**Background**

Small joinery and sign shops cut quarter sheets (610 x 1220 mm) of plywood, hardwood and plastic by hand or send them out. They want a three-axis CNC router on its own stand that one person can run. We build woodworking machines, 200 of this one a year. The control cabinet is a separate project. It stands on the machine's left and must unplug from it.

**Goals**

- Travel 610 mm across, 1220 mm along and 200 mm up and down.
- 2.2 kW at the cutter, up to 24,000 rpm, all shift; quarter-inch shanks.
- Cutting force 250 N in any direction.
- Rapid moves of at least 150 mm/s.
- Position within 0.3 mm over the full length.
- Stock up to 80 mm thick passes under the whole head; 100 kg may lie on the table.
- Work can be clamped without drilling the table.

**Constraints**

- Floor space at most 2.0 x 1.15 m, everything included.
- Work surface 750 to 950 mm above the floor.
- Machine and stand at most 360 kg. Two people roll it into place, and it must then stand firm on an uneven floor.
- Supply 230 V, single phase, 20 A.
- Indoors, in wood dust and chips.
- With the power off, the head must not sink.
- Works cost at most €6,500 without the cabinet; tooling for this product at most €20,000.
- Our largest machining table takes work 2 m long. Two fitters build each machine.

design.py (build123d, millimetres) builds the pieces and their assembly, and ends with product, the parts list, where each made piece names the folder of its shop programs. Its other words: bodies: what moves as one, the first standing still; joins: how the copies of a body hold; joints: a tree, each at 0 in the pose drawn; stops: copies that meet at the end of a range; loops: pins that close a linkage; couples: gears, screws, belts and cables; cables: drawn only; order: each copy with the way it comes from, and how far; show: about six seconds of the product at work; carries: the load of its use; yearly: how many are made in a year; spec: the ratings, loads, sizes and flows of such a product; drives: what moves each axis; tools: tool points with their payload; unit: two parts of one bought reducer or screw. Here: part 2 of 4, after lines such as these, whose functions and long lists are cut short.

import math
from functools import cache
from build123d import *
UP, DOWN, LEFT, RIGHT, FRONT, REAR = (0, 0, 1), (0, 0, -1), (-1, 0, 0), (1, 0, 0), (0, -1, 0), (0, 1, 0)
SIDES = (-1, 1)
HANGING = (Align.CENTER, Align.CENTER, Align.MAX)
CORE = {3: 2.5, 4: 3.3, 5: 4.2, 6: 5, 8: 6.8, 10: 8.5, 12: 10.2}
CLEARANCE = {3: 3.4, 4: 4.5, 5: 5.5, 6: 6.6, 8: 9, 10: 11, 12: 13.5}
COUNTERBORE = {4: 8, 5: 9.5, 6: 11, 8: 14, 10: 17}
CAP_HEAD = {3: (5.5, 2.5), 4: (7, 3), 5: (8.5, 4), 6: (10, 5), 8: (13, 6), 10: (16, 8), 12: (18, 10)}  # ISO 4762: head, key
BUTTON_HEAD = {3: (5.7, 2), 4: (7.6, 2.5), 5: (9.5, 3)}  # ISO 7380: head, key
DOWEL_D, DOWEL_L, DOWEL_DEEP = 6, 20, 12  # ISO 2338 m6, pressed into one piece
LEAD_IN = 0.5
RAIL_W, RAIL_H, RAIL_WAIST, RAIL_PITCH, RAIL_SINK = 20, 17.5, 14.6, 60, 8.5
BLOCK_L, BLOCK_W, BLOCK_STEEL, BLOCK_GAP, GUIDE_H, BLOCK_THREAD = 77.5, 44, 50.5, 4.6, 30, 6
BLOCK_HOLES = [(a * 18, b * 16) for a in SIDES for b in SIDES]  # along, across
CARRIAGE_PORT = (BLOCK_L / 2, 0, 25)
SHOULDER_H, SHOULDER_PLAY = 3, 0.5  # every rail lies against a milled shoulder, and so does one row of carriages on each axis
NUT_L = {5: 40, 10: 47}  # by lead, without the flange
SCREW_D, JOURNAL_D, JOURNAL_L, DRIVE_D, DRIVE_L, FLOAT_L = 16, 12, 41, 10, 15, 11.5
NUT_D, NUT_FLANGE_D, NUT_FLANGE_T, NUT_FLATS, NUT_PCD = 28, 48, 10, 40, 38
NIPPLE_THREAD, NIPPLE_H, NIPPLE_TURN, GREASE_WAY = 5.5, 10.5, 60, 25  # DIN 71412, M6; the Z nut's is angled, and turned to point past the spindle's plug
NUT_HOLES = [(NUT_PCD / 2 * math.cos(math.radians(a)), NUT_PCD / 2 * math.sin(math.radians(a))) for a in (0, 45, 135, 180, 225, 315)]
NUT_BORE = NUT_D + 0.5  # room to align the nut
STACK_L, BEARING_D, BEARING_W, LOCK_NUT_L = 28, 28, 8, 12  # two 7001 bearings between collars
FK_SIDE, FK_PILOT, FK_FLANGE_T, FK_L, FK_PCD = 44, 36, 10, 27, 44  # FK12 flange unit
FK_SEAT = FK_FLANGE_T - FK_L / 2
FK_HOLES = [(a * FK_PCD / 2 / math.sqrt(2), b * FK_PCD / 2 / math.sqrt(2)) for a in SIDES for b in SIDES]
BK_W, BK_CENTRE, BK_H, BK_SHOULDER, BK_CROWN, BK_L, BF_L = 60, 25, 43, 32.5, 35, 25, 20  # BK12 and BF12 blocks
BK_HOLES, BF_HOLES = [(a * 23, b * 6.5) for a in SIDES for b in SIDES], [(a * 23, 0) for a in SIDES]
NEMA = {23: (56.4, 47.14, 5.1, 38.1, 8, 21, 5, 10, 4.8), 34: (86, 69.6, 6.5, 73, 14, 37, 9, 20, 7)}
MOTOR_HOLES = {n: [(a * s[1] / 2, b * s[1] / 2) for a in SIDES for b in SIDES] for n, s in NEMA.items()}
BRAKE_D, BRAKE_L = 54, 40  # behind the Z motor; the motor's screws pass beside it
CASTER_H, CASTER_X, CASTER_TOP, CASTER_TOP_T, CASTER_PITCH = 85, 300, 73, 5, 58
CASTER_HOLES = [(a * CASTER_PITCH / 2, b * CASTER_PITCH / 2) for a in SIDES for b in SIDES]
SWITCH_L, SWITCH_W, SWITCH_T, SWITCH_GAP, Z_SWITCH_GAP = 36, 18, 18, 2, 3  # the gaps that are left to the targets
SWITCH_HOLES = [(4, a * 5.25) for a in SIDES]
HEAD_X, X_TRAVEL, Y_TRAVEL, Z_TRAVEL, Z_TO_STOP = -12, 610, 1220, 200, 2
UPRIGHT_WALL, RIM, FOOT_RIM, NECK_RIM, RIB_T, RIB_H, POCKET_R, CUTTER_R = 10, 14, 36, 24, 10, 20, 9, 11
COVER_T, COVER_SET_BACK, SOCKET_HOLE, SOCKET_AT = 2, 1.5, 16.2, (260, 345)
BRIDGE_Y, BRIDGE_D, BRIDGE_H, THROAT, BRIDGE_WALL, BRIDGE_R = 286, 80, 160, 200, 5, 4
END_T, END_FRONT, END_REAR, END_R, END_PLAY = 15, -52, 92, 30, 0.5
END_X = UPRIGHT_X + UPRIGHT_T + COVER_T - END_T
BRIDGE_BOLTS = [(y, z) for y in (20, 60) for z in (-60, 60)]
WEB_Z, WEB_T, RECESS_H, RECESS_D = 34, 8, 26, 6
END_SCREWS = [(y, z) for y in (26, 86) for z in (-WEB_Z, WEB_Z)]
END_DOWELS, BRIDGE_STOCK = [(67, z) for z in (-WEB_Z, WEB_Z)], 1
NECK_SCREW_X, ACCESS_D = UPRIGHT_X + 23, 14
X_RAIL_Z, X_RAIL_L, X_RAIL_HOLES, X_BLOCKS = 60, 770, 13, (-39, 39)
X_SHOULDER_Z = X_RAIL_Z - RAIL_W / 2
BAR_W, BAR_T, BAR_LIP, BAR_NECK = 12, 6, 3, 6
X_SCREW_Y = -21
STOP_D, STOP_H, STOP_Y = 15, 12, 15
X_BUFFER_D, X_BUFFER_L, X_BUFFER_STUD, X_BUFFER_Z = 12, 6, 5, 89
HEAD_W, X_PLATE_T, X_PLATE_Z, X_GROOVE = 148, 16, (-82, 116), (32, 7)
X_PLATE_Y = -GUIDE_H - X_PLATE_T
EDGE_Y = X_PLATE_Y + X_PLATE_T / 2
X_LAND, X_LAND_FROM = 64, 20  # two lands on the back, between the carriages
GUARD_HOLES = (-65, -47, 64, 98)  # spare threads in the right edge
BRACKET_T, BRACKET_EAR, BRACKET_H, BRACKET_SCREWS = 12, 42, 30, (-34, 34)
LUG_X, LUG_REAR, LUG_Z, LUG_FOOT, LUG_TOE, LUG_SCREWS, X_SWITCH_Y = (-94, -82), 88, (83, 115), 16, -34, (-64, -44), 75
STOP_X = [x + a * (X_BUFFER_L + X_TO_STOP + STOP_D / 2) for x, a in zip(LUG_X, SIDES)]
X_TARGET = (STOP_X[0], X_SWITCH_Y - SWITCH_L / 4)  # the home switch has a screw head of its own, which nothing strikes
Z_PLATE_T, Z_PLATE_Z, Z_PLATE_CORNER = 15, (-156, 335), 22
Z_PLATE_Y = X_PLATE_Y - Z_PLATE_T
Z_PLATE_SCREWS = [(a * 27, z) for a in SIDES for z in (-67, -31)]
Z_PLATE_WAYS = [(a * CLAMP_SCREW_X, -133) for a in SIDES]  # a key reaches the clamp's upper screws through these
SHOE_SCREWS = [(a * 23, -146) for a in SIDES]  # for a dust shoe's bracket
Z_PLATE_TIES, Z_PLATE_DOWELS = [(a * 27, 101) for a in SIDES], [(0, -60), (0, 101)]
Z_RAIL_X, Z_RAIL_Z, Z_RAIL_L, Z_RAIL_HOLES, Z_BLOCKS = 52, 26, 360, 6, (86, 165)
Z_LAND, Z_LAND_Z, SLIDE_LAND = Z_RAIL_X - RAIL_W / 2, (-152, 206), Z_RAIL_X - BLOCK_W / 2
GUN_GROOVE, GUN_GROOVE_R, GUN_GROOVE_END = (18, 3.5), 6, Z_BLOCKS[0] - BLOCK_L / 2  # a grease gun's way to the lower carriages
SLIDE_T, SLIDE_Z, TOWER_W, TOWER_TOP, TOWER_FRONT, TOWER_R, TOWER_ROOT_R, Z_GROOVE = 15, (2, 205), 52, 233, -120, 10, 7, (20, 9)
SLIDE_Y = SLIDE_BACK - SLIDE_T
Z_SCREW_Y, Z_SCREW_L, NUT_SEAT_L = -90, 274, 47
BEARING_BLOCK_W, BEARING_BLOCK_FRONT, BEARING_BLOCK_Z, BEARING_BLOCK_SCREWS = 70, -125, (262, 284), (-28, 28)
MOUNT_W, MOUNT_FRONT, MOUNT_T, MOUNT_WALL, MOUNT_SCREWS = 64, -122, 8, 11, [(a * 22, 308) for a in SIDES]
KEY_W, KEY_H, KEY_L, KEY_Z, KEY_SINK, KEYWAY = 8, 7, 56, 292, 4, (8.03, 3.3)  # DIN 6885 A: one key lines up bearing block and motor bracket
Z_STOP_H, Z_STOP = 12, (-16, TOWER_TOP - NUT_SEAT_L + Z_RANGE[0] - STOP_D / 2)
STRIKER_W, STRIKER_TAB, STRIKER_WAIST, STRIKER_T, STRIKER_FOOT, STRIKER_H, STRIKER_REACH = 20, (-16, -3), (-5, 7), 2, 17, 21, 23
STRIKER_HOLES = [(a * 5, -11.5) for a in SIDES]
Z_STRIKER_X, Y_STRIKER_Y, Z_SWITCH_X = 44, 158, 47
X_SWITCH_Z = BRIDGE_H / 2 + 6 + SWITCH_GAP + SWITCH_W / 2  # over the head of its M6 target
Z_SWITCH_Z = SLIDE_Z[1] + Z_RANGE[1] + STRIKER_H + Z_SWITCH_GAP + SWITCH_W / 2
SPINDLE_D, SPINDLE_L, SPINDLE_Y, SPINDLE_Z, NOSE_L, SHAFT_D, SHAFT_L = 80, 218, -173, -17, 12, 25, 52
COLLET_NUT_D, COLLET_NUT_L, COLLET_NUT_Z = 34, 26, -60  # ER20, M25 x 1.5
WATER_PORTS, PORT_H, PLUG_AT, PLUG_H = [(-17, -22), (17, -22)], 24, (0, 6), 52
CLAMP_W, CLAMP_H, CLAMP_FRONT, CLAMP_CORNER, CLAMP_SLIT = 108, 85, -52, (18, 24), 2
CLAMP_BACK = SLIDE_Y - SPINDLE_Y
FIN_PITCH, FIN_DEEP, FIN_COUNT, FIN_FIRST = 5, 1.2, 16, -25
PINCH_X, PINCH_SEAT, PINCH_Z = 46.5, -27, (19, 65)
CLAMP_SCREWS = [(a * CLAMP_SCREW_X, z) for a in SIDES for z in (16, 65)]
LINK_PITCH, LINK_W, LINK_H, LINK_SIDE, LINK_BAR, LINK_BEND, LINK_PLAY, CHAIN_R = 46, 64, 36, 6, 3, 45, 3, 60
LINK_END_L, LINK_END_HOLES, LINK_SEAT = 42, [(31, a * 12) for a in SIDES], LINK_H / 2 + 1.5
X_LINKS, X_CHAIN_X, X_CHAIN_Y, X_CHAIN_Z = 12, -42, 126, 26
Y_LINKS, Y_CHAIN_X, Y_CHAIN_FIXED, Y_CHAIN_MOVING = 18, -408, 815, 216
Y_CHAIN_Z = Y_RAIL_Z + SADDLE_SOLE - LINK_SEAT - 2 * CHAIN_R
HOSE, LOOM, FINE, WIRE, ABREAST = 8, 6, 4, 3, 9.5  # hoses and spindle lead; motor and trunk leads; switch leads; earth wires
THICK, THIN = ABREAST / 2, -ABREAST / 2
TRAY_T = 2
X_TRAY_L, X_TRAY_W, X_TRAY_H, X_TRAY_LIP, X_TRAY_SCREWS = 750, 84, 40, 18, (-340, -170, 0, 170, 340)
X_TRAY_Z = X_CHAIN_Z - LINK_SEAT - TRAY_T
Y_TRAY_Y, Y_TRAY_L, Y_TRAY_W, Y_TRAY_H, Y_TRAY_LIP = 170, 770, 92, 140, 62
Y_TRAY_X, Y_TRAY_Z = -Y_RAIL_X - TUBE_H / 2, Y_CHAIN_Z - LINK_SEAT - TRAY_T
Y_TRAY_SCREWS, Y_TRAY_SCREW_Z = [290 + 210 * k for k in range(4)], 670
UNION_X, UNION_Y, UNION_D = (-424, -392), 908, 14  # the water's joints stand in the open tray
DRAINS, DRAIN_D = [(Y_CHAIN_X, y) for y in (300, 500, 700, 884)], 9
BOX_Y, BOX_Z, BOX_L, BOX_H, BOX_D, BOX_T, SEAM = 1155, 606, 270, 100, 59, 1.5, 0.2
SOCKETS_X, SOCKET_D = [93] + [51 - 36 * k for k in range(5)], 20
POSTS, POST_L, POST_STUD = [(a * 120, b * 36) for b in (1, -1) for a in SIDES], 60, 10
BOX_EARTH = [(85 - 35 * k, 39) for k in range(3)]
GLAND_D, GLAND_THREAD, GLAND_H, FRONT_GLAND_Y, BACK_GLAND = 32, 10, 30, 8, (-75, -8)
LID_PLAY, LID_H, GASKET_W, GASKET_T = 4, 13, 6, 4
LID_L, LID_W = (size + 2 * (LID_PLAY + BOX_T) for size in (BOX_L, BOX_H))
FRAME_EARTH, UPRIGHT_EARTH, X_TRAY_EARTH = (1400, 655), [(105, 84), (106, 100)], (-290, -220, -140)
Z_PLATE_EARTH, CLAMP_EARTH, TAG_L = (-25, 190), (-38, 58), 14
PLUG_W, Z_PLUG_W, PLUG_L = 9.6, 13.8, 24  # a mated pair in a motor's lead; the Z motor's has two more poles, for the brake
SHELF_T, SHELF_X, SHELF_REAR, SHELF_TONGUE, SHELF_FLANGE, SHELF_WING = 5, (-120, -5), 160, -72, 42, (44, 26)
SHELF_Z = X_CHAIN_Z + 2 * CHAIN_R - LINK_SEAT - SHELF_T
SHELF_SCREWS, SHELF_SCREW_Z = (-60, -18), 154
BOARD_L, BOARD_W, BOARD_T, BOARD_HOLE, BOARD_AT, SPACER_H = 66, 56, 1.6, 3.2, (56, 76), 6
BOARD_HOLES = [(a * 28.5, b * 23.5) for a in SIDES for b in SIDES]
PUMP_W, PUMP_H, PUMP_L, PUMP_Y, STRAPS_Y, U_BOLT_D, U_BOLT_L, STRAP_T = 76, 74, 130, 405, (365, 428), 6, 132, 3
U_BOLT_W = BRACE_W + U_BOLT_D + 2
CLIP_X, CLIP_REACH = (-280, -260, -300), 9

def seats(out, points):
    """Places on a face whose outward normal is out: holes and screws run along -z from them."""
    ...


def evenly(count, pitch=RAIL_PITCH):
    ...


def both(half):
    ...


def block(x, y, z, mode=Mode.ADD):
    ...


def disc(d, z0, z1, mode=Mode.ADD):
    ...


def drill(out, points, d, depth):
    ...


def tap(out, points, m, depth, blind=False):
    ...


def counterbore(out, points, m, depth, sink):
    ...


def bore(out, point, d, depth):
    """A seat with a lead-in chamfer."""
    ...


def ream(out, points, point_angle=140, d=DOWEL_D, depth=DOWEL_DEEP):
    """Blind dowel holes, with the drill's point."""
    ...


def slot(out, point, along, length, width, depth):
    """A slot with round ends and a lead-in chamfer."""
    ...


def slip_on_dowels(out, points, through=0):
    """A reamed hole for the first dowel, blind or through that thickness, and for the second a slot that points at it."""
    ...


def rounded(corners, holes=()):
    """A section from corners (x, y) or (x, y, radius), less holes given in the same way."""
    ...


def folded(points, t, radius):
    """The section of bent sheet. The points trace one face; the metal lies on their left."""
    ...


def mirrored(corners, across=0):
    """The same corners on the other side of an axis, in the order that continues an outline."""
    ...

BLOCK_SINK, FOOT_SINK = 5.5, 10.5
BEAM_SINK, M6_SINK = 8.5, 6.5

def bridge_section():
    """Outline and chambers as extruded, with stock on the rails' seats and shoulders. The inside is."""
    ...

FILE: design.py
@cache
def make_bridge():
    with BuildPart() as bridge:
        extrude(Plane.YZ * rounded(*bridge_section()), amount=END_X, both=True)
        drill(RIGHT, [(END_X, y, z) for y, z in BRIDGE_BOLTS], CORE[12], 2 * END_X)  # screw ports
        for a in SIDES:
            block(both(END_X), (-SHOULDER_H, 0), (a * X_SHOULDER_Z, a * BRIDGE_H), Mode.SUBTRACT)  # rail seat
            ream((a, 0, 0), [(a * END_X, y, z) for y, z in END_DOWELS], point_angle=118)
            tap((a, 0, 0), [(a * END_X, y, z) for y, z in BRIDGE_BOLTS], 12, 24)
            tap((a, 0, 0), [(a * END_X, y, z) for y, z in END_SCREWS[:2]], 4, 12, blind=True)
        tap(REAR, [(x, BRIDGE_D, z) for x in both(NECK_SCREW_X) for z in both(WEB_Z)], 8, 18, blind=True)
        tap(REAR, [(x, BRIDGE_D, WEB_Z) for x in X_TRAY_SCREWS], 5, 10, blind=True)
        tap(REAR, [(x, BRIDGE_D, WEB_Z) for x in X_TRAY_EARTH], 4, 10, blind=True)
        tap(UP, [(x, STOP_Y, BRIDGE_H / 2) for x in STOP_X] + [(*X_TARGET, BRIDGE_H / 2)], 6, 9.5, blind=True)
    return bridge.part


@cache
def make_nut_bar():
    with BuildPart() as bar:
        block(both(X_RAIL_L / 2), (0, BAR_T), both(BAR_W / 2))
        tap(FRONT, [(x, 0, 0) for x in evenly(X_RAIL_HOLES)], 5, BAR_T)
    return bar.part


def bridge_end_plate(inward):
    """It stands on the bridge's dowels, clear of the walls of the upright's rebate."""
    top, rear = BRIDGE_H / 2 - END_PLAY, END_REAR - END_PLAY
    extrude(Plane.YZ * rounded([(END_FRONT, -top, END_R), (rear, -top, CUTTER_R + 1), (rear, top), (END_FRONT, top, END_R)]), amount=END_T, dir=RIGHT)
    slip_on_dowels(inward, [(END_T if inward == RIGHT else 0, y, z) for y, z in END_DOWELS])
    drill(LEFT, [(0, y, z) for y, z in BRIDGE_BOLTS], CLEARANCE[12], END_T)
    drill(LEFT, [(0, y, z) for y, z in END_SCREWS], CLEARANCE[4], END_T)


@cache
def make_bearing_end_plate():
    with BuildPart() as plate:
        bridge_end_plate(LEFT)
        bore(RIGHT, (END_T, X_SCREW_Y, 0), FK_PILOT, END_T)  # FK12 pilot, H7
        tap(LEFT, [(0, X_SCREW_Y + y, z) for y, z in FK_HOLES], 4, END_T)
    return plate.part


@cache
def make_motor_end_plate():
    with BuildPart() as plate:
        bridge_end_plate(RIGHT)
        bore(LEFT, (0, X_SCREW_Y, 0), NEMA[23][3], END_T)  # NEMA 23 pilot, H7
        tap(LEFT, [(0, X_SCREW_Y + y, z) for y, z in MOTOR_HOLES[23]], 5, END_T)
    return plate.part


# ======== Carriage and slide

X_BLOCK_HOLES = [(x + along, z + across) for x in X_BLOCKS for z in both(X_RAIL_Z) for along, across in BLOCK_HOLES]
Z_BLOCK_HOLES = [(x + across, z + along) for x in both(Z_RAIL_X) for z in Z_BLOCKS for along, across in BLOCK_HOLES]
SLIDE_SINK, BEARING_BLOCK_SINK, X_BETWEEN = 8.5, 9, X_RAIL_Z - BLOCK_W / 2


@cache
def make_x_plate():
    """Its front face at y = 0. The lower carriages lie against their land."""
    half, thick = HEAD_W / 2, X_PLATE_T + SHOULDER_H
    with BuildPart() as plate:
        block(both(half), (0, X_PLATE_T), X_PLATE_Z)
        for land in ((-X_BETWEEN, -X_LAND_FROM), (X_LAND_FROM, X_BETWEEN - SHOULDER_PLAY)):
            block(both(X_LAND), (X_PLATE_T, thick), land)
        block(both(half), (X_PLATE_T - X_GROOVE[1], X_PLATE_T), both(X_GROOVE[0] / 2), Mode.SUBTRACT)  # room for screw and nut
        counterbore(FRONT, [(x, 0, z) for x, z in X_BLOCK_HOLES], 5, X_PLATE_T, BLOCK_SINK)
        tap(FRONT, [(x, 0, z) for x, z in Z_PLATE_SCREWS], 6, thick)
        drill(FRONT, [(x, 0, z) for x, z in Z_PLATE_TIES], CLEARANCE[6], X_PLATE_T)
        slip_on_dowels(FRONT, [(x, 0, z) for x, z in Z_PLATE_DOWELS], X_PLATE_T)
        tap(RIGHT, [(half, X_PLATE_T / 2, z) for z in BRACKET_SCREWS], 6, 15, blind=True)
        tap(RIGHT, [(half, X_PLATE_T / 2, z) for z in GUARD_HOLES], 5, 7, blind=True)
        tap(FRONT, [(x, 0, sum(LUG_Z) / 2) for x in LUG_SCREWS], 6, X_PLATE_T)
    return plate.part


@cache
def make_x_nut_bracket():
    ear, back = -GUIDE_H - 0.5, -1
    half = [(X_PLATE_Y, BRACKET_EAR), (ear, BRACKET_EAR, 2), (ear, BRACKET_H, 5), (back, BRACKET_H, 5)]
    with BuildPart() as bracket:
        extrude(Plane.YZ * rounded(half + mirrored(half, 1)), amount=BRACKET_T, dir=RIGHT)
        bore(RIGHT, (BRACKET_T, X_SCREW_Y, 0), NUT_BORE, BRACKET_T)
        tap(LEFT, [(0, X_SCREW_Y + y, z) for z, y in NUT_HOLES], 5, BRACKET_T)
        drill(LEFT, [(0, EDGE_Y, z) for z in BRACKET_SCREWS], CLEARANCE[6], BRACKET_T)
    return bracket.part


@cache
def make_stop_lug():
    """Its foot lies on the X plate's back; its arm carries a buffer for each stop, and the home switch."""
    (left, right), sole, instep = LUG_X, -GUIDE_H, LUG_FOOT - GUIDE_H
    section = rounded([(left, sole, 3), (LUG_TOE, sole), (LUG_TOE, instep, 3), (right, instep, 7), (right, LUG_REAR, 2), (left, LUG_REAR, 2)])
    with BuildPart() as lug:
        extrude(Plane.XY.offset(LUG_Z[0]) * section, amount=LUG_Z[1] - LUG_Z[0], dir=UP)
        drill(FRONT, [(x, sole, sum(LUG_Z) / 2) for x in LUG_SCREWS], CLEARANCE[6], LUG_FOOT)
        tap(LEFT, [(left, X_SWITCH_Y + y, X_SWITCH_Z + z) for y, z in SWITCH_HOLES], 3, right - left)
        tap(LEFT, [(left, STOP_Y, X_BUFFER_Z)], 4, right - left)
    return lug.part


BEARING_BLOCK_MID = sum(BEARING_BLOCK_Z) / 2


@cache
def make_z_plate():
    """Its front face at y = 0, with a land between the rails."""
    thick = Z_PLATE_T + SHOULDER_H

    def front(points):
        return [(x, -SHOULDER_H, z) for x, z in points]
    with BuildPart() as plate:
        block(both(HEAD_W / 2), (0, Z_PLATE_T), Z_PLATE_Z)
        chamfer(plate.edges().filter_by(Axis.Y).group_by(Axis.Z)[-1], Z_PLATE_CORNER)
        block(both(Z_LAND), (-SHOULDER_H, 0), Z_LAND_Z)
        slot(FRONT, (0, 0, KEY_Z), UP, KEY_L, KEY_W, KEY_SINK)
        counterbore(FRONT, front(Z_PLATE_SCREWS), 6, thick, M6_SINK + SHOULDER_H)
        drill(FRONT, front(Z_PLATE_WAYS), COUNTERBORE[6], thick)
        ream(REAR, [(x, Z_PLATE_T, z) for x, z in Z_PLATE_DOWELS])
        tap(REAR, [(Z_PLATE_EARTH[0], Z_PLATE_T, Z_PLATE_EARTH[1])], 4, 11, blind=True)
        tap(FRONT, front(Z_PLATE_TIES + MOUNT_SCREWS + SHOE_SCREWS + [Z_STOP] + [(x, BEARING_BLOCK_MID) for x in BEARING_BLOCK_SCREWS]), 6, thick)
        tap(FRONT, front([(x, Z_RAIL_Z + z) for x in both(Z_RAIL_X) for z in evenly(Z_RAIL_HOLES)] + [(x, SHELF_SCREW_Z) for x in SHELF_SCREWS]), 5, thick)
        tap(FRONT, front([(Z_SWITCH_X + x, Z_SWITCH_Z + z) for x, z in SWITCH_HOLES]), 3, thick)
    return plate.part


def keyway(back, heights):
    block(both(KEYWAY[0] / 2), (back - KEYWAY[1], back), heights, Mode.SUBTRACT)


@cache
def make_z_bearing_block():
    """About the Z screw, its underside at z = 0."""
    front, back, high = BEARING_BLOCK_FRONT - Z_SCREW_Y, Z_PLATE_Y - Z_SCREW_Y, BEARING_BLOCK_Z[1] - BEARING_BLOCK_Z[0]
    with BuildPart() as bearing_block:
        block(both(BEARING_BLOCK_W / 2), (front, back), (0, high))
        keyway(back, (0, high))
        bore(DOWN, (0, 0, 0), FK_PILOT, high)  # FK12 pilot, H7
        tap(DOWN, [(x, y, 0) for x, y in FK_HOLES], 4, 10, blind=True)
        counterbore(FRONT, [(x, front, high / 2) for x in BEARING_BLOCK_SCREWS], 6, back - front, BEARING_BLOCK_SINK)
    return bearing_block.part


@cache
def make_z_motor_bracket():
    """About the Z screw, the motor's face at z = 0."""
    front, back, top = MOUNT_FRONT - Z_SCREW_Y, Z_PLATE_Y - Z_SCREW_Y, Z_PLATE_Z[1]
    with BuildPart() as bracket:
        block(both(MOUNT_W / 2), (front, back), (-MOUNT_T, 0))
        block(both(MOUNT_W / 2), (back - MOUNT_WALL, back), (BEARING_BLOCK_Z[1] - top, 0))
        keyway(back, (BEARING_BLOCK_Z[1] - top, 0))
        bore(UP, (0, 0, 0), NEMA[23][3], MOUNT_T + 1)  # NEMA 23 pilot, H7
        tap(UP, [(x, y, 0) for x, y in MOTOR_HOLES[23] if y < 0], 5, MOUNT_T)
        tap(UP, [(x, y, 0) for x, y in MOTOR_HOLES[23] if y > 0], 5, 9, blind=True)
        drill(REAR, [(x, back, z - top) for x, z in MOUNT_SCREWS], CLEARANCE[6], MOUNT_WALL)
    return bracket.part


@cache
def make_z_slide():
    """The plate's front face at y = 0. The tower on its middle takes the ball nut; the left carriages lie against the land on its back."""
    half, tower, (low, top), axis = HEAD_W / 2, TOWER_W / 2, SLIDE_Z, Z_SCREW_Y - SLIDE_Y
    side = [(half, low), (half, top), (tower, top, TOWER_ROOT_R), (tower, TOWER_TOP)]
    hump = [(tower, 0), (tower, TOWER_FRONT - SLIDE_Y, TOWER_R)]
    groove = [(Z_GROOVE[0] / 2, low), (Z_GROOVE[0] / 2, TOWER_TOP - NUT_SEAT_L, TOWER_ROOT_R)]
    gun, thick = [(GUN_GROOVE[0] / 2, low), (GUN_GROOVE[0] / 2, GUN_GROOVE_END, GUN_GROOVE_R)], SLIDE_T + SHOULDER_H
    with BuildPart() as slide:
        extrude(Plane.XZ * rounded(side + mirrored(side)), amount=thick, dir=REAR)
        for seat, x in zip(((-half, -SLIDE_LAND), (SLIDE_LAND - SHOULDER_PLAY, half)), both(Z_RAIL_X)):
            block(seat, (SLIDE_T, thick), (low, TOWER_TOP), Mode.SUBTRACT)
            extrude(Plane.XZ.offset(-SLIDE_T) * Pos(x, 0) * rounded(gun + mirrored(gun)), amount=GUN_GROOVE[1], dir=FRONT, mode=Mode.SUBTRACT)
        extrude(Plane.XY.offset(TOWER_TOP) * rounded(hump + mirrored(hump)), amount=TOWER_TOP - low - CLAMP_H, dir=DOWN)
        block(both(tower), (SLIDE_T, axis + NUT_FLATS / 2), (TOWER_TOP - NUT_SEAT_L, TOWER_TOP))
        extrude(Plane.XZ.offset(-thick) * rounded(groove + mirrored(groove)), amount=Z_GROOVE[1] + SHOULDER_H, dir=FRONT, mode=Mode.SUBTRACT)
        bore(UP, (0, axis, TOWER_TOP), NUT_BORE, NUT_SEAT_L + TOWER_ROOT_R)
        tap(UP, [(x, axis + y, TOWER_TOP) for x, y in NUT_HOLES], 5, 12, blind=True)
        tap(UP, [(Z_STRIKER_X + x, STRIKER_FOOT + y, top) for x, y in STRIKER_HOLES], 3, 8, blind=True)
        counterbore(FRONT, [(x, 0, z) for x, z in Z_BLOCK_HOLES], 5, SLIDE_T, SLIDE_SINK)
        counterbore(REAR, [(x, thick, low + z) for x, z in CLAMP_SCREWS], 6, thick, M6_SINK + SHOULDER_H)
    return slide.part


def clamp_section():
    """About the spindle, with cooling ribs down both sides."""
    half, quarter = CLAMP_W / 2, FIN_PITCH / 4
    ribs = [p for k in range(FIN_COUNT) for y in [FIN_FIRST + k * FIN_PITCH] for p in ((half, y - quarter), (half - FIN_DEEP, y), (half - FIN_DEEP, y + quarter / 2), (half, y + 1.5 * quarter))]
    return [(half - CLAMP_CORNER[0], CLAMP_FRONT), (half, CLAMP_FRONT + CLAMP_CORNER[1]), *ribs, (half, CLAMP_BACK), (-half, CLAMP_BACK), *mirrored(ribs), (-half, CLAMP_FRONT, 4)]


@cache
def make_spindle_clamp():
    with BuildPart() as clamp:
        extrude(rounded(clamp_section()), amount=CLAMP_H, dir=UP)
        bore(UP, (0, 0, CLAMP_H), SPINDLE_D, CLAMP_H)  # 80 H7
        block((0, CLAMP_W), both(CLAMP_SLIT / 2), (0, CLAMP_H), Mode.SUBTRACT)
        counterbore(FRONT, [(PINCH_X, CLAMP_FRONT, z) for z in PINCH_Z], 5, -CLAMP_FRONT, PINCH_SEAT - CLAMP_FRONT)
        tap(FRONT, [(PINCH_X, 0, z) for z in PINCH_Z], 5, 20, blind=True)
        tap(REAR, [(x, CLAMP_BACK, z) for x, z in CLAMP_SCREWS], 6, 14, blind=True)
        tap(UP, [(*CLAMP_EARTH, CLAMP_H)], 4, 11, blind=True)
    return clamp.part


@cache
def make_striker():
    """Its tab stands to one side of its foot, clear of the Z rail and of the carriage's nipple."""
    under, (left, right), half = STRIKER_H - STRIKER_T, STRIKER_TAB, STRIKER_W / 2
    section = folded([(-STRIKER_FOOT, 0), (0, 0), (0, under), (STRIKER_REACH, under)], STRIKER_T, STRIKER_T)
    with BuildPart() as striker:
        extrude(Plane.YZ.offset(left) * section, amount=half - left, dir=RIGHT)
        block((left, -half), both(STRIKER_REACH), (0, STRIKER_WAIST[1]), Mode.SUBTRACT)
        block((right, half), (STRIKER_WAIST[0], STRIKER_REACH), (0, STRIKER_H), Mode.SUBTRACT)
        drill(DOWN, [(x, y, 0) for x, y in STRIKER_HOLES], CLEARANCE[3], STRIKER_T)
    return striker.part


# ======== Sheet pieces for the leads, and the junction board

X_END_HOLES = [(X_CHAIN_X - along, X_CHAIN_Y + across) for along, across in LINK_END_HOLES]


@cache
def make_chain_bracket():
    """Its underside at z = 0."""
    (left, right), t, wing_y = SHELF_X, SHELF_T, X_PLATE_Y + 24
    with BuildPart() as bracket:
        extrude(Plane.XZ.offset(-wing_y) * folded([(left, SHELF_WING[0]), (left, 0), (right, 0)], t, t), amount=SHELF_REAR - wing_y, dir=REAR)
        taper = rounded([(wing_y, SHELF_WING[0]), (SHELF_REAR, SHELF_WING[1]), (SHELF_REAR, SHELF_WING[0])])
        extrude(Plane.YZ.offset(left) * taper, amount=t, dir=RIGHT, mode=Mode.SUBTRACT)
        extrude(Plane.YZ.offset(right) * folded([(X_PLATE_Y, SHELF_FLANGE), (X_PLATE_Y, 0), (wing_y, 0)], t, t), amount=right - SHELF_TONGUE, dir=LEFT)
        block((X_CHAIN_X - HEAD_X - LINK_H / 3, right), (X_CHAIN_Y - LINK_W / 2 - 4, SHELF_REAR), (0, t), Mode.SUBTRACT)  # room for the last link
        drill(FRONT, [(x, X_PLATE_Y, SHELF_SCREW_Z - SHELF_Z) for x in SHELF_SCREWS], CLEARANCE[5], t)
        tap(DOWN, [(x - HEAD_X, y, 0) for x, y in X_END_HOLES], 4, t)
    return bracket.part


@cache
def make_x_tray():
    """About the lower edge of the face that lies on the bridge."""
    with BuildPart() as tray:
        extrude(Plane.YZ * folded([(0, X_TRAY_H), (0, 0), (X_TRAY_W, 0), (X_TRAY_W, X_TRAY_LIP)], TRAY_T, TRAY_T), amount=X_TRAY_L / 2, both=True)
        drill(FRONT, [(x, 0, WEB_Z - X_TRAY_Z) for x in X_TRAY_SCREWS], CLEARANCE[5], TRAY_T)
        drill(FRONT, [(x, 0, WEB_Z - X_TRAY_Z) for x in X_TRAY_EARTH], CLEARANCE[4], TRAY_T)
        drill(DOWN, [(x, y - BRIDGE_D, 0) for x, y in X_END_HOLES], CLEARANCE[4], TRAY_T)
    return tray.part


Y_FIXED_HOLES = [(Y_CHAIN_X + across, Y_CHAIN_FIXED + along) for along, across in LINK_END_HOLES]


@cache
def make_y_tray():
    """About the front lower corner of the face that lies on the side tube."""
    def floor(points):
        return [(x - Y_TRAY_X, y - Y_TRAY_Y, 0) for x, y in points]
    with BuildPart() as tray:
        extrude(Plane.XZ * folded([(-Y_TRAY_W, Y_TRAY_LIP), (-Y_TRAY_W, 0), (0, 0), (0, Y_TRAY_H)], TRAY_T, TRAY_T), amount=Y_TRAY_L, dir=REAR)
        drill(RIGHT, [(0, y - Y_TRAY_Y, Y_TRAY_SCREW_Z - Y_TRAY_Z) for y in Y_TRAY_SCREWS], CLEARANCE[5], TRAY_T)
        drill(DOWN, floor([(x, UNION_Y) for x in UNION_X]), UNION_D + 0.3, TRAY_T)
        drill(DOWN, floor(DRAINS), DRAIN_D, TRAY_T)
        drill(DOWN, floor(Y_FIXED_HOLES), CLEARANCE[4], TRAY_T)
    return tray.part


def pan(length, width, depth):
    """Sheet on z = 0 with four walls bent up. The end walls close on the long ones; the welds of the corners are not drawn"""
    t, bend, x, y = BOX_T, 2 * BOX_T, length / 2, width / 2
    for plane, half, along in ((Plane.YZ, y, x), (Plane.XZ, x, y)):
        extrude(plane * folded([(-half, depth), (-half, 0), (half, 0), (half, depth)], t, t), amount=along - bend, both=True)
    for a in SIDES:
        block(both(x - t - SEAM), (a * (y - t), a * y), (bend + t / 2, depth))
        block((a * (x - t), a * x), both(y), (bend + t / 2, depth))


@cache
def make_socket_box():
    with BuildPart() as box:
        pan(BOX_L, BOX_H, BOX_D)
        drill(FRONT, [(x, -BOX_H / 2, BOX_D / 2) for x in SOCKETS_X], SOCKET_D + 0.2, BOX_T)
        drill(RIGHT, [(BOX_L / 2, FRONT_GLAND_Y, BOX_D / 2)], GLAND_D + 0.3, BOX_T)
        drill(DOWN, [(*BACK_GLAND, 0)], GLAND_D + 0.3, BOX_T)
        drill(DOWN, [(x, y, 0) for x, y in POSTS], CLEARANCE[5], BOX_T)
        drill(DOWN, [(x, y, 0) for x, y in BOX_EARTH], CLEARANCE[4], BOX_T)
    return box.part


@cache
def make_socket_lid():
    """Its outer face at z = 0."""
    with BuildPart() as lid:
        pan(LID_L, LID_W, LID_H)
        drill(DOWN, [(x, y, 0) for x, y in POSTS], CLEARANCE[5], BOX_T)
    return lid.part


@cache
def make_junction_board():
    with BuildPart() as board:
        with BuildSketch():
            Rectangle(BOARD_L, BOARD_W)
            with Locations(*BOARD_HOLES):
                Circle(BOARD_HOLE / 2, mode=Mode.SUBTRACT)
        extrude(amount=BOARD_T)
    return board.part


# ======== Bought parts, to their catalogue sizes

@cache
def make_screw(standard, m, length):
    head, key = (CAP_HEAD if standard == "ISO4762" else BUTTON_HEAD)[m]
    high, tip = m if standard == "ISO4762" else 0.55 * m, min(0.12 * m, 0.6)
    crown = [(head / 2, 0.9 * m), (0.44 * head, m)] if standard == "ISO4762" else [(head / 2, 0.15 * high), (0.4 * head, 0.6 * high), (0.62 * key, high)]
    with BuildPart() as screw:
        with BuildSketch(Plane.XZ):
            Polygon((0, -length), (m / 2 - tip, -length), (m / 2, tip - length), (m / 2, 0), (head / 2, 0), *crown, (0, high), align=None)
        revolve(axis=Axis.Z)
        with BuildSketch(Plane.XY.offset(high)):
            RegularPolygon(key / 2, 6, major_radius=False)
        extrude(amount=-0.55 * high, mode=Mode.SUBTRACT)
    return screw.part


BONDING_L = 10


@cache
def make_bonding_screw():
    with BuildPart() as screw:
        add(make_screw("ISO7380", 5, BONDING_L))
        disc(11.8, 0, 1)  # a flange without the teeth on its underside
    return screw.part


@cache
def make_ring(bore_d, outside, length):
    """Washers, sleeves, spacers and pads."""
    with BuildPart() as ring:
        disc(outside, 0, length)
        disc(bore_d, 0, length, Mode.SUBTRACT)
    return ring.part


@cache
def make_hex_nut(m, flats, high):
    with BuildPart() as nut:
        with BuildSketch():
            RegularPolygon(flats / 2, 6, major_radius=False)
            Circle(m / 2, mode=Mode.SUBTRACT)
        extrude(amount=high)
    return nut.part


@cache
def make_insert_nut(m, flats, metal, high):
    with BuildPart() as nut:
        add(make_hex_nut(m, flats, metal))
        add(make_ring(m, 0.94 * flats, high))
    return nut.part


@cache
def make_dowel():
    with BuildPart() as pin:
        disc(DOWEL_D + 0.012, 0, DOWEL_L)
        chamfer(pin.edges().filter_by(GeomType.CIRCLE), 0.6)
    return pin.part


@cache
def make_key():
    with BuildPart() as key:
        with BuildSketch():
            SlotOverall(KEY_L, KEY_W)
        extrude(amount=KEY_H)
        chamfer(key.edges().group_by(Axis.Z)[0] + key.edges().group_by(Axis.Z)[-1], 0.3)
    return key.part


@cache
def make_slot_nut():
    half = [(3.9, 1.2), (3.9, 0), (6.75, 0), (6.75, -4), (4.35, -6.4)]
    with BuildPart() as nut:
        extrude(Plane.XZ * rounded(half + mirrored(half)), amount=11, both=True)
        disc(5, -7, 2, Mode.SUBTRACT)
    return nut.part


def rail_section(play):
    w, waist, h = RAIL_W / 2 + play, RAIL_WAIST / 2 + play, RAIL_H
    half = [(w, -play), (w, 0.45 * h), (waist, 0.58 * h), (waist, 0.68 * h), (w, 0.8 * h), (w, 0.95 * h + play), (w - 0.05 * h, h + play)]
    return Plane.YZ * rounded(half + mirrored(half))


@cache
def make_rail(length, count):
    with BuildPart() as rail:
        extrude(rail_section(0), amount=length / 2, both=True)
        chamfer([edge for face in rail.faces().filter_by(Axis.X) for edge in face.edges()], LEAD_IN)
        with Locations(*[(x, 0, RAIL_H) for x in evenly(count)]):
            CounterBoreHole(3, COUNTERBORE[5] / 2, RAIL_SINK)
    return rail.part


@cache
def make_rail_carriage():
    """Its grease port at +x."""
    with BuildPart() as carriage:
        block(both(BLOCK_STEEL / 2), both(BLOCK_W / 2), (BLOCK_GAP, GUIDE_H))
        chamfer(carriage.edges().filter_by(Axis.X).group_by(Axis.Z)[-1], 0.6)
        block(both(BLOCK_L / 2 - 4), both(BLOCK_W / 2 - 0.6), (BLOCK_GAP, GUIDE_H - 0.4))  # end caps
        block(both(BLOCK_L / 2), both(BLOCK_W / 2 - 1.4), (BLOCK_GAP, GUIDE_H - 0.8))  # end seals
        extrude(rail_section(0.1), amount=BLOCK_L, both=True, mode=Mode.SUBTRACT)
        tap(UP, [(x, y, GUIDE_H) for x, y in BLOCK_HOLES], 5, BLOCK_THREAD)
        tap(RIGHT, [CARRIAGE_PORT], 6, NIPPLE_THREAD + 2)
        with Locations(*seats(RIGHT, [(BLOCK_L / 2, y, 19) for y in both(15)])):  # heads of the seal's screws
            disc(5.5, 0, 1.5)
            disc(2, 0.3, 1.5, Mode.SUBTRACT)
    return carriage.part


@cache
def make_ball_screw(length, lead, drive=0, tail=0):
    """Its shoulder at z = 0, the thread above it; drive and tail are the lengths of the 10 mm ends."""
    r = SCREW_D / 2
    track = [p for z in range(lead, int(length) - lead // 2 - 2, lead) for p in ((r, z - 1.6), (r - 1.2, z), (r, z + 1.6))]  # ball track as rings
    with BuildPart() as screw:
        with BuildSketch(Plane.XZ):
            Polygon((0, 0), (r, 0), *track, (r, length - 0.8), (r - 0.8, length), (0, length), align=None)
        revolve(axis=Axis.Z)
        disc(JOURNAL_D, -JOURNAL_L, 0)
        disc(DRIVE_D, -JOURNAL_L - drive, length + tail)
        chamfer(screw.faces().sort_by(Axis.Z)[0].edges(), LEAD_IN)
        if tail == FLOAT_L:
            add(Pos(0, 0, length + BEARING_W) * make_ring(9.6, SCREW_D, 1.1), mode=Mode.SUBTRACT)  # circlip groove
    return screw.part


GREASE_PORT = (0, -NUT_FLATS / 2, -NUT_FLANGE_T / 2)


@cache
def make_ball_nut(lead):
    with BuildPart() as nut:
        disc(NUT_FLANGE_D, -NUT_FLANGE_T, 0)
        block(both(NUT_FLANGE_D), both(NUT_FLATS / 2), (-NUT_FLANGE_T, 0), Mode.INTERSECT)
        disc(NUT_D, 0, NUT_L[lead])
        chamfer(nut.faces().sort_by(Axis.Z)[-1].edges(), 0.8)
        disc(SCREW_D + 0.2, -NUT_FLANGE_T, NUT_L[lead], Mode.SUBTRACT)
        drill(UP, [(x, y, 0) for x, y in NUT_HOLES], CLEARANCE[5], NUT_FLANGE_T)
        tap(FRONT, [GREASE_PORT], 6, NIPPLE_THREAD + 2)
    return nut.part


def nipple(flats, high, root, lean, neck):
    """A hexagon on its thread. The head's axis leaves it at the height root, and leans toward +x."""
    head = Plane(origin=(0, 0, root), x_dir=(Rot(0, lean, 0) * Pos(RIGHT)).position, z_dir=(Rot(0, lean, 0) * Pos(UP)).position)
    tip = neck + NIPPLE_H - 3
    with BuildPart() as fitting:
        disc(6, -NIPPLE_THREAD, 0)
        chamfer(fitting.edges().group_by(Axis.Z)[0], 0.6)
        with BuildSketch():
            RegularPolygon(flats / 2, 6, major_radius=False, rotation=30)
        extrude(amount=high)
        with BuildSketch(Plane(origin=head.origin, x_dir=head.x_dir, z_dir=FRONT)):
            Polygon((0, 0), (3, 0), (3, neck), (2.45, neck + 1.4), (2.45, neck + 2.8), (3.25, neck + 3.8), (3.25, neck + 4.9), (1.6, tip), (0, tip), align=None)
        revolve(axis=Axis(head.origin, head.z_dir))
        with Locations(head.offset(tip)):
            disc(2, -0.5, 0, Mode.SUBTRACT)
            with Locations((0, 0, -0.9)):
                Sphere(0.9)  # the ball that closes it
        disc(2.5, -NIPPLE_THREAD, max(root, 3), Mode.SUBTRACT)
    return fitting.part


@cache
def make_grease_nipple():
    return nipple(7, 3, 1, 0, 2)


@cache
def make_angled_nipple():
    return nipple(9, 8, 4.5, 45, 5)


def ball_rows(rows, d, play, mode):
    for z in rows:
        disc(d - 3.5 + play, z - 2 - play / 2, z + 2 + play / 2, mode)


@cache
def make_outer_rings(d, rows):
    wide = BEARING_W * len(rows) / 2
    with BuildPart() as rings:
        disc(d, -wide, wide)
        disc(d - 6, -wide, wide, Mode.SUBTRACT)
        ball_rows(rows, d, 0.1, Mode.SUBTRACT)
    return rings.part


@cache
def make_inner_rings(bore_d, d, rows, length):
    with BuildPart() as rings:
        disc(bore_d + 5, -length / 2, length / 2)
        ball_rows(rows, d, 0, Mode.ADD)
        disc(bore_d - 0.01, -length / 2, length / 2, Mode.SUBTRACT)
    return rings.part


FIXED_ROWS, FLOAT_D = both(BEARING_W / 2), 26


def bearing_room():
    disc(BEARING_D, -BEARING_W, BEARING_W, Mode.SUBTRACT)
    disc(JOURNAL_D + 6, -STACK_L, STACK_L, Mode.SUBTRACT)  # lip seals run on the collars


@cache
def make_flange_housing():
    with BuildPart() as housing:
        block(both(FK_SIDE / 2), both(FK_SIDE / 2), (-FK_L / 2, FK_SEAT))
        chamfer(housing.edges().filter_by(Axis.Z), 3)
        disc(FK_PILOT - 0.03, FK_SEAT, FK_L / 2)
        counterbore(DOWN, [(x, y, -FK_L / 2) for x, y in FK_HOLES], 4, FK_FLANGE_T, 4)
        bearing_room()
    return housing.part

def pillow_block(length, holes):
    shoulder = BK_SHOULDER - BK_CENTRE
    block(both(BK_W / 2), (-BK_CENTRE, shoulder), both(length / 2))
    block(both(BK_CROWN / 2), (shoulder, BK_H - BK_CENTRE), both(length / 2))
    drill(REAR, [(x, shoulder, z) for x, z in holes], CLEARANCE[6], BK_SHOULDER)


@cache
def make_fixed_block():
    with BuildPart() as housing:
        pillow_block(BK_L, BK_HOLES)
        bearing_room()
    return housing.part


@cache
def make_floating_block():
    with BuildPart() as housing:
        pillow_block(BF_L, BF_HOLES)
        disc(FLOAT_D, -BF_L, BF_L, Mode.SUBTRACT)
    return housing.part


@cache
def make_circlip():
    with BuildPart() as clip:
        add(make_ring(9.6, 14, 1))
        block((0, 14), both(0.75), (0, 1), Mode.SUBTRACT)
    return clip.part


@cache
def make_lock_nut():
    with BuildPart() as nut:
        disc(22, 0, LOCK_NUT_L)
        block(both(9.5), both(9.5), (0, LOCK_NUT_L), Mode.INTERSECT)
        disc(JOURNAL_D, 0, LOCK_NUT_L, Mode.SUBTRACT)
    return nut.part


def hub_screws(size):
    d, length, hub, m = size
    return [(0.34 * d, -1.2 * m, z) for z in (hub / 2, length - hub / 2)]


def jaws(size, grow, mode):
    d, length, hub, _ = size
    with BuildSketch(Plane.XY.offset(hub)) as sectors:
        with PolarLocations(0.42 * d, 4, start_angle=45):
            Rectangle(0.3 * d + grow, 0.4 * d + grow)
        Circle(d / 2 - 0.2 + grow, mode=Mode.INTERSECT)
    extrude(sectors.sketch, amount=length - 2 * hub, mode=mode)


@cache
def make_coupler_hubs(size, motor_shaft):
    """The screw's hub at z = 0. Each hub is slit and clamped by a screw of its own."""
    d, length, hub, m = size
    with BuildPart() as hubs:
        for z, bore_d in ((0, DRIVE_D), (length - hub, motor_shaft)):
            add(Pos(0, 0, z) * make_ring(bore_d, d, hub))
            block((0, d), both(0.5), (z, z + hub), Mode.SUBTRACT)
        drill(REAR, hub_screws(size), CAP_HEAD[m][0] + 0.4, d)
        drill(FRONT, hub_screws(size), CLEARANCE[m], 1.2 * m)
        tap(FRONT, hub_screws(size), m, d)
        jaws(size, 0, Mode.ADD)
    return hubs.part


@cache
def make_coupler_spider(size):
    d, length, hub, _ = size
    with BuildPart() as spider:
        disc(d - 1, hub, length - hub)
        disc(0.42 * d, hub, length - hub, Mode.SUBTRACT)
        jaws(size, 0.02, Mode.SUBTRACT)
    return spider.part


def motor_body(frame_size, z0, z1):
    side, pitch, *_, room = NEMA[frame_size]
    with BuildSketch(Plane.XY.offset(z0)) as section:
        Rectangle(side, side)
        with PolarLocations(pitch / math.sqrt(2) + side / 2, 4, start_angle=45):
            SlotCenterToCenter(side, 2 * room, mode=Mode.SUBTRACT)
    extrude(section.sketch, amount=z1 - z0)


@cache
def make_motor_caps(frame_size, length):
    """The flange's face at z = 0, the lead's outlet at -y."""
    side, _, hole, pilot, shaft, _, front, rear, _ = NEMA[frame_size]
    with BuildPart() as caps:
        block(both(side / 2), both(side / 2), (-front, 0))
        chamfer(caps.edges().filter_by(Axis.Z), 0.06 * side)
        disc(pilot - 0.05, 0, 1.6)
        disc(shaft + 0.1, -front, 2, Mode.SUBTRACT)
        drill(UP, [(x, y, 0) for x, y in MOTOR_HOLES[frame_size]], hole, front)
        motor_body(frame_size, -length, rear - length)
        with Locations(*seats(FRONT, [(0, -side / 2 - 3, rear / 2 - length)])):
            Cylinder(4.5, 4, align=HANGING)
        disc(2 * shaft, -length, 0.6 - length, Mode.SUBTRACT)
    return caps.part


@cache
def make_motor_stator(frame_size, length):
    side, *_, front, rear, _ = NEMA[frame_size]
    with BuildPart() as stator:
        motor_body(frame_size, rear - length, -front)
        disc(0.65 * side + 0.4, rear - length, -front, Mode.SUBTRACT)
    return stator.part


@cache
def make_motor_rotor(frame_size, length):
    side, _, _, _, shaft, reach, front, rear, _ = NEMA[frame_size]
    with BuildPart() as rotor:
        disc(0.65 * side, rear - length + 0.2, -front - 0.2)
        disc(shaft, -front - 1, reach)
        chamfer(rotor.faces().sort_by(Axis.Z)[-1].edges(), LEAD_IN)
        block(both(shaft), (shaft / 2 - 0.5, shaft), (0.3 * reach, reach), Mode.SUBTRACT)
    return rotor.part


@cache
def make_motor_brake():
    """It stands on the motor's rear cap, at z = 0. Its disc on the rotor's shaft is drawn in one with it"""
    with BuildPart() as brake:
        disc(BRAKE_D, -BRAKE_L, 0)
    return brake.part


ROTOR_D, ROTOR_L = 40, 150


@cache
def make_spindle_body():
    """Its lower end at z = 0; water fittings and the lead's plug stand on its top."""
    with BuildPart() as body:
        disc(SPINDLE_D - 0.02, 0, SPINDLE_L)
        chamfer(body.faces().sort_by(Axis.Z)[-1].edges(), 1.5)
        disc(ROTOR_D + 0.2, 0, ROTOR_L + 0.2, Mode.SUBTRACT)
        with BuildSketch(Plane.XY.offset(SPINDLE_L)):
            with Locations(*WATER_PORTS):
                RegularPolygon(7.5, 6)
        extrude(amount=8)
        with Locations(*WATER_PORTS):
            disc(9, SPINDLE_L, SPINDLE_L + PORT_H)
            disc(13, SPINDLE_L + PORT_H - 11, SPINDLE_L + PORT_H - 1)
        with Locations(PLUG_AT):
            disc(23, SPINDLE_L, SPINDLE_L + 16)
            disc(19, SPINDLE_L, SPINDLE_L + PLUG_H - 10)
            disc(15, SPINDLE_L, SPINDLE_L + PLUG_H)
    return body.part


@cache
def make_spindle_nose():
    with BuildPart() as nose:
        disc(SPINDLE_D - 2, -NOSE_L, 0)
        chamfer(nose.faces().sort_by(Axis.Z)[0].edges(), 4)
        disc(SHAFT_D + 0.1, -NOSE_L, 0, Mode.SUBTRACT)
    return nose.part


def collet_cone(grow, mode):
    with Locations((0, 0, -SHAFT_L)):
        Cone(10 + grow, 6.5 + grow, 25, align=(Align.CENTER, Align.CENTER, Align.MIN), mode=mode)  # ER20, 8 degrees a side


@cache
def make_spindle_shaft():
    with BuildPart() as shaft:
        disc(ROTOR_D, 0.2, ROTOR_L)
        disc(SHAFT_D, -SHAFT_L, 1)
        for a in SIDES:
            block((a * 10.5, a * SHAFT_D), both(SHAFT_D), (-NOSE_L - 14, -NOSE_L - 4), Mode.SUBTRACT)  # spanner flats
        collet_cone(0, Mode.SUBTRACT)
    return shaft.part


@cache
def make_collet():
    with BuildPart() as collet:  # without its slits
        collet_cone(-0.01, Mode.ADD)
        disc(20, COLLET_NUT_Z + 3, -SHAFT_L)
        disc(14, COLLET_NUT_Z, -SHAFT_L)
        disc(6.35, COLLET_NUT_Z, 0, Mode.SUBTRACT)
    return collet.part


@cache
def make_collet_nut():
    top = COLLET_NUT_Z + COLLET_NUT_L
    with BuildPart() as nut:
        disc(COLLET_NUT_D, COLLET_NUT_Z, top)
        chamfer(nut.faces().sort_by(Axis.Z)[0].edges(), 4)
        with BuildSketch(Plane.XY.offset(COLLET_NUT_Z)):
            Circle(COLLET_NUT_D)
            RegularPolygon(15, 6, major_radius=False, mode=Mode.SUBTRACT)
        extrude(amount=13, mode=Mode.SUBTRACT)
        disc(SHAFT_D, COLLET_NUT_Z + 3, top, Mode.SUBTRACT)
        disc(14.2, COLLET_NUT_Z, top, Mode.SUBTRACT)
    return nut.part


CASTER_SWIVEL, CASTER_CUP, CASTER_PAD_H = Rot(0, 0, 75), 68, 11


@cache
def make_caster_body():
    """Its top face at z = 0. It stands on its levelling foot; swivel and lifted wheel are drawn in one with it"""
    low = CASTER_PAD_H - CASTER_H
    with BuildPart() as body:
        with BuildSketch():
            RectangleRounded(CASTER_TOP, CASTER_TOP, 6)
        extrude(amount=-CASTER_TOP_T)
        drill(UP, [(x, y, 0) for x, y in CASTER_HOLES], CLEARANCE[6], CASTER_TOP_T)
        with BuildSketch(Plane.XZ):
            add(rounded([(0, -CASTER_TOP_T), (27, -CASTER_TOP_T), (27, -14), (31, -16), (CASTER_CUP / 2, low + 14), (CASTER_CUP / 2, low, 4), (0, low)]))
        revolve(axis=Axis.Z)
        with Locations(CASTER_SWIVEL):
            block((0, 46), both(14), (-66, -30))
            with Locations(*seats(FRONT, [(43, -12, -58)])):
                Cylinder(25, 24, align=HANGING)
        block(both(21), (-CASTER_CUP, -8), (-46, -22), Mode.SUBTRACT)  # window for the thumb wheel
        disc(46, -42, -26, Mode.SUBTRACT)
        disc(12, low, -26, Mode.SUBTRACT)
    return body.part


@cache
def make_caster_thumb_wheel():
    with BuildPart() as wheel:
        disc(45, -42, -27)
        with PolarLocations(23, 14):
            disc(5, -42, -27, Mode.SUBTRACT)
        disc(12, -42, -27, Mode.SUBTRACT)
    return wheel.part


@cache
def make_caster_foot():
    with BuildPart() as foot:
        disc(48, -CASTER_H, CASTER_PAD_H - CASTER_H - 2)
        chamfer(foot.faces().sort_by(Axis.Z)[-1].edges(), 4)
        disc(12, -CASTER_H, -27)
    return foot.part


@cache
def make_bumper(d, length, m, stud):
    with BuildPart() as bumper:
        disc(d, 0, length)
        disc(m, -stud, 0)
    return bumper.part


@cache
def make_home_switch():
    """Lies on z = 0; its lead leaves at +x and it senses to the side at -x."""
    with BuildPart() as switch:
        block(both(SWITCH_L / 2), both(SWITCH_W / 2), (0, SWITCH_T))
        fillet(switch.edges().filter_by(Axis.X), 1.5)
        drill(UP, [(x, y, SWITCH_T) for x, y in SWITCH_HOLES], CLEARANCE[3], SWITCH_T)
        with Locations(*seats(RIGHT, [(SWITCH_L / 2 + 6, 0, SWITCH_T / 2)])):
            Cylinder(3.5, 6, align=HANGING)
    return switch.part


def link_sides(pin_end, eye_end, length):
    """Side plates along x. The inner ones carry a pin and a stop peg; the outer ones have the eye and the peg's slot."""
    inner, outer, r, peg = LINK_W / 2 - LINK_SIDE, LINK_W / 2, LINK_H / 2, 12.5
    split_at = (inner + outer) / 2
    for a in SIDES:
        block((r + 1 if pin_end else 0, length - (r + 1) * eye_end), (a * inner, a * outer), both(r))
        if pin_end:
            block((0, r + 1), (a * inner, a * (split_at - 0.1)), both(r))
            for x, d, top in ((0, LINK_H, split_at - 0.1), (0, 16, outer), (peg, 4, outer)):
                with Locations(*seats((0, a, 0), [(x, a * top, 0)])):
                    Cylinder(d / 2, top - inner, align=HANGING)
            with Locations(Pos(0, a * outer, 0) * Rot(0, 45, 0)):
                Box(7, 4, 7, mode=Mode.SUBTRACT)  # diamond recess in the pin
        if eye_end:
            with BuildSketch(Plane.XZ.offset(-a * (split_at + 0.1)).shift_origin((length, a * (split_at + 0.1), 0))) as eye:
                Circle(r)
                Rectangle(r + 1, LINK_H, align=(Align.MAX, Align.CENTER))
                Circle(8.1, mode=Mode.SUBTRACT)
                SlotArc(Edge.make_circle(peg, start_angle=-LINK_PLAY, end_angle=LINK_BEND + LINK_PLAY), 4.2, mode=Mode.SUBTRACT)
            extrude(eye.sketch, amount=outer - split_at - 0.1, dir=(0, a, 0))


@cache
def make_chain_link():
    """Its pins at the origin; the chain bends toward +z. The outer bar snaps off, so that leads go in with their plugs on; it is drawn shut"""
    with BuildPart() as link:
        link_sides(True, True, LINK_PITCH)
        for a in SIDES:
            block((LINK_PITCH / 2 - 7, LINK_PITCH / 2 + 7), both(LINK_W / 2 - LINK_SIDE), (a * LINK_H / 2, a * (LINK_H / 2 - LINK_BAR)))
            block((LINK_PITCH / 2 - 7, LINK_PITCH / 2 + 7), (a * (LINK_W / 2 - 2), a * (LINK_W / 2 - 2.6)), (-LINK_H / 2, LINK_BAR - LINK_H / 2), Mode.SUBTRACT)  # the bar's seams
    return link.part


@cache
def make_chain_end(fixed):
    """The fixed end has eyes at x = LINK_END_L, the moving end pins at x = 0."""
    holes = [(LINK_END_L - x if fixed else x, y, -LINK_SEAT) for x, y in LINK_END_HOLES]
    with BuildPart() as end:
        link_sides(not fixed, fixed, LINK_END_L)
        block((holes[0][0] - 11, holes[0][0] + 11), both(LINK_W / 2 - LINK_SIDE), (-LINK_SEAT, LINK_BAR - LINK_H / 2))
        drill(DOWN, holes, CLEARANCE[4], LINK_SEAT)
        grip = (0, 5) if fixed else (LINK_END_L - 5, LINK_END_L)
        for z in ((-LINK_SEAT, THIN - LOOM / 2), (THICK + HOSE / 2, THICK + HOSE)):  # cable clamp
            block(grip, both(LINK_W / 2 - LINK_SIDE), z)
    return end.part


@cache
def make_panel_socket(pins):
    """GX20: the panel's back at z = 0, the plug from +z."""
    with BuildPart() as socket:
        disc(SOCKET_D, -8.5, 13)
        disc(24, -2.5, 0)
        disc(17, 1, 13, Mode.SUBTRACT)
        block(both(1.1), (8, 9.1), (1, 13), Mode.SUBTRACT)  # keyway
        with PolarLocations(5.5, pins, start_angle=90 + 180 / pins):  # heat-shrink tube covers the cups
            disc(2 if pins < 6 else 1.5, -13.5, 11)
    return socket.part


POWER_PINS, POWER_BACK = [(a * 3.5, b * 3.5) for a in SIDES for b in SIDES], -26


@cache
def make_power_socket():
    """RD24, 3 + PE, with screw terminals: the panel's front at z = 0. The first pin is the earth's, and stands ahead of the others."""
    with BuildPart() as socket:
        disc(30, 0, 3)
        disc(24, 3, 20)
        disc(SOCKET_D, -10, 0)
        disc(18, POWER_BACK, -10)
        disc(19, 5, 20, Mode.SUBTRACT)
        block(both(1.2), (8.5, 10), (5, 20))  # key
        for k, pin in enumerate(POWER_PINS):
            with Locations(pin):
                disc(2, 5, 14 if k else 17)
    return socket.part


@cache
def make_cable_gland(ways):
    """M32 x 1.5, with a hole in its seal for each lead: the panel's front at z = 0."""
    with BuildPart() as gland:
        disc(GLAND_D, -GLAND_THREAD, GLAND_H)
        chamfer(gland.edges().group_by(Axis.Z)[-1], 3)
        for z, high in ((0, 6), (10, 13)):
            with BuildSketch(Plane.XY.offset(z)):
                RegularPolygon(18, 6, major_radius=False, rotation=30)
            extrude(amount=high)
        for x, y, d in ways:
            drill(UP, [(x, y, GLAND_H)], d, GLAND_H + GLAND_THREAD)
    return gland.part


@cache
def make_lid_post():
    with BuildPart() as post:
        with BuildSketch():
            RegularPolygon(4, 6, major_radius=False)
        extrude(amount=POST_L)
        disc(5, -POST_STUD, 0)
        tap(UP, [(0, 0, POST_L)], 5, 10)
    return post.part


@cache
def make_lid_gasket():
    """Drawn free: the box's rim squeezes it from 4 to 2.5."""
    with BuildPart() as gasket:
        with BuildSketch():
            Rectangle(LID_L - 4 * BOX_T, LID_W - 4 * BOX_T)
            offset(amount=-GASKET_W, mode=Mode.SUBTRACT)
        extrude(amount=GASKET_T)
    return gasket.part


@cache
def make_motor_plug(wide):
    """Both halves, latched; the motor's lead enters at +z."""
    half = PLUG_W / 2
    with BuildPart() as plug:
        block(both(wide / 2), both(half), both(PLUG_L / 2))
        block(both(wide / 2 + 1), both(half + 1), (-3, PLUG_L / 2))  # the motor's half, with its keyed shroud
        block(both(1.7), (half, half + 3), (-10, 2))  # latch
    return plug.part


@cache
def make_puck_socket():
    """M12 A-coded, front mount: the panel's front at z = 0."""
    with BuildPart() as socket:
        disc(20, 0, 2)
        disc(16, -15, 0)
        disc(12, -7, 2, Mode.SUBTRACT)
        disc(8.4, -19, 1)
    return socket.part


@cache
def make_grommet():
    with BuildPart() as grommet:
        disc(18, -2.5, 0)
        disc(16, 0, COVER_T)
        disc(18, COVER_T, COVER_T + 2.5)
        disc(12, -2.5, COVER_T + 2.5, Mode.SUBTRACT)
    return grommet.part


@cache
def make_hose_union():
    """A bulkhead elbow on the tray's floor (z = 0), with one hose from -y and one from below."""
    high = Y_CHAIN_Z - Y_TRAY_Z - TRAY_T + 5
    with BuildPart() as union:
        disc(UNION_D, -18, high + UNION_D / 2)
        disc(19, 0, 4)
        with Locations(*seats(FRONT, [(0, -18, high)])):
            Cylinder(6.5, 18, align=HANGING)
        disc(8, -18, high, Mode.SUBTRACT)
        drill(FRONT, [(0, -18, high)], 8, 18)
    return union.part


TAG_MOUTH = (-TAG_L, 0, 2.2)


@cache
def make_earth_tag():
    with BuildPart() as tag:
        disc(9.5, 0, 0.8)
        with PolarLocations(4.5, 9):  # gaps between the teeth
            block(both(1.5), both(0.5), (0, 0.8), Mode.SUBTRACT)
        block((-TAG_L / 2 - 1, 0), both(1.8), (0, 0.8))
        with Locations(*seats(LEFT, [TAG_MOUTH])):
            Cylinder(2.1, TAG_L / 2, align=HANGING)
        disc(4.3, 0, 0.8, Mode.SUBTRACT)
    return tag.part


@cache
def make_earth_pin():
    """Its collar on z = 0, without the teeth on its underside. The cabinet's earth lead latches into the groove."""
    with BuildPart() as pin:
        disc(6, -7, 23)
        with BuildSketch():
            RegularPolygon(6.5, 6, major_radius=False)
        extrude(amount=5)
        chamfer(pin.faces().sort_by(Axis.Z)[-1].edges(), LEAD_IN)
        add(Pos(0, 0, 16) * make_ring(5, 7, 2), mode=Mode.SUBTRACT)
    return pin.part


@cache
def make_p_clip(d):
    with BuildPart() as clip:
        block((-5, CLIP_REACH), both(5), (0, 2.4))
        with Locations(*seats(FRONT, [(CLIP_REACH, -5, d / 2 + 1.2)])):
            Cylinder(d / 2 + 1.2, 10, align=HANGING)
        drill(FRONT, [(CLIP_REACH, -5, d / 2 + 1.2)], d, 10)
        disc(CLEARANCE[4], 0, 3, Mode.SUBTRACT)
    return clip.part


PUMP_PORTS = [(-18, 22), (18, 56)]  # outlet and return, on its rear face
PUMP_LEAD, GLAND_L = (33, -PUMP_L / 2 - 14, PUMP_H / 2), 10


@cache
def make_coolant_pump():
    """Stands on z = 0: the tank, with the pump's motor in front of it."""
    with BuildPart() as pump:
        block(both(PUMP_W / 2), both(PUMP_L / 2), (0, PUMP_H))
        fillet(pump.edges().filter_by(Axis.Y), 8)
        block(both((U_BOLT_W - U_BOLT_D) / 2), both(PUMP_L / 2), (0, 4))  # foot
        for d, reach in ((54, 28), (30, 42)):
            with Locations(*seats(FRONT, [(0, -PUMP_L / 2 - reach, PUMP_H / 2)])):
                Cylinder(d / 2, reach, align=HANGING)
        with Locations(*seats(REAR, [(x, PUMP_L / 2 + 14, z) for x, z in PUMP_PORTS])):
            Cylinder(6.5, 14, align=HANGING)
        with Locations(*seats(RIGHT, [PUMP_LEAD])):
            Cylinder(4, GLAND_L, align=HANGING)
        drill(RIGHT, [PUMP_LEAD], FINE, GLAND_L / 2)
        for y in [strap - PUMP_Y + a * (U_BOLT_D / 2 + 1) for strap in STRAPS_Y for a in SIDES]:
            block(both(PUMP_W / 4), (y - 1, y + 1), (PUMP_H, PUMP_H + 4))  # ribs that seat the U-bolts
        with Locations((0, PUMP_L / 2 - 20)):
            disc(26, PUMP_H, PUMP_H + 6)  # filler cap
    return pump.part


@cache
def make_u_bolt():
    """The inside of its crown at z = 0."""
    top = U_BOLT_D / 2
    with BuildPart() as bolt:
        with BuildLine(Plane.XZ):
            FilletPolyline((-U_BOLT_W / 2, -U_BOLT_L), (-U_BOLT_W / 2, top), (U_BOLT_W / 2, top), (U_BOLT_W / 2, -U_BOLT_L), radius=10)
        with BuildSketch(Plane.XY.offset(-U_BOLT_L)):
            with Locations((-U_BOLT_W / 2, 0)):
                Circle(U_BOLT_D / 2)
        sweep()
    return bolt.part
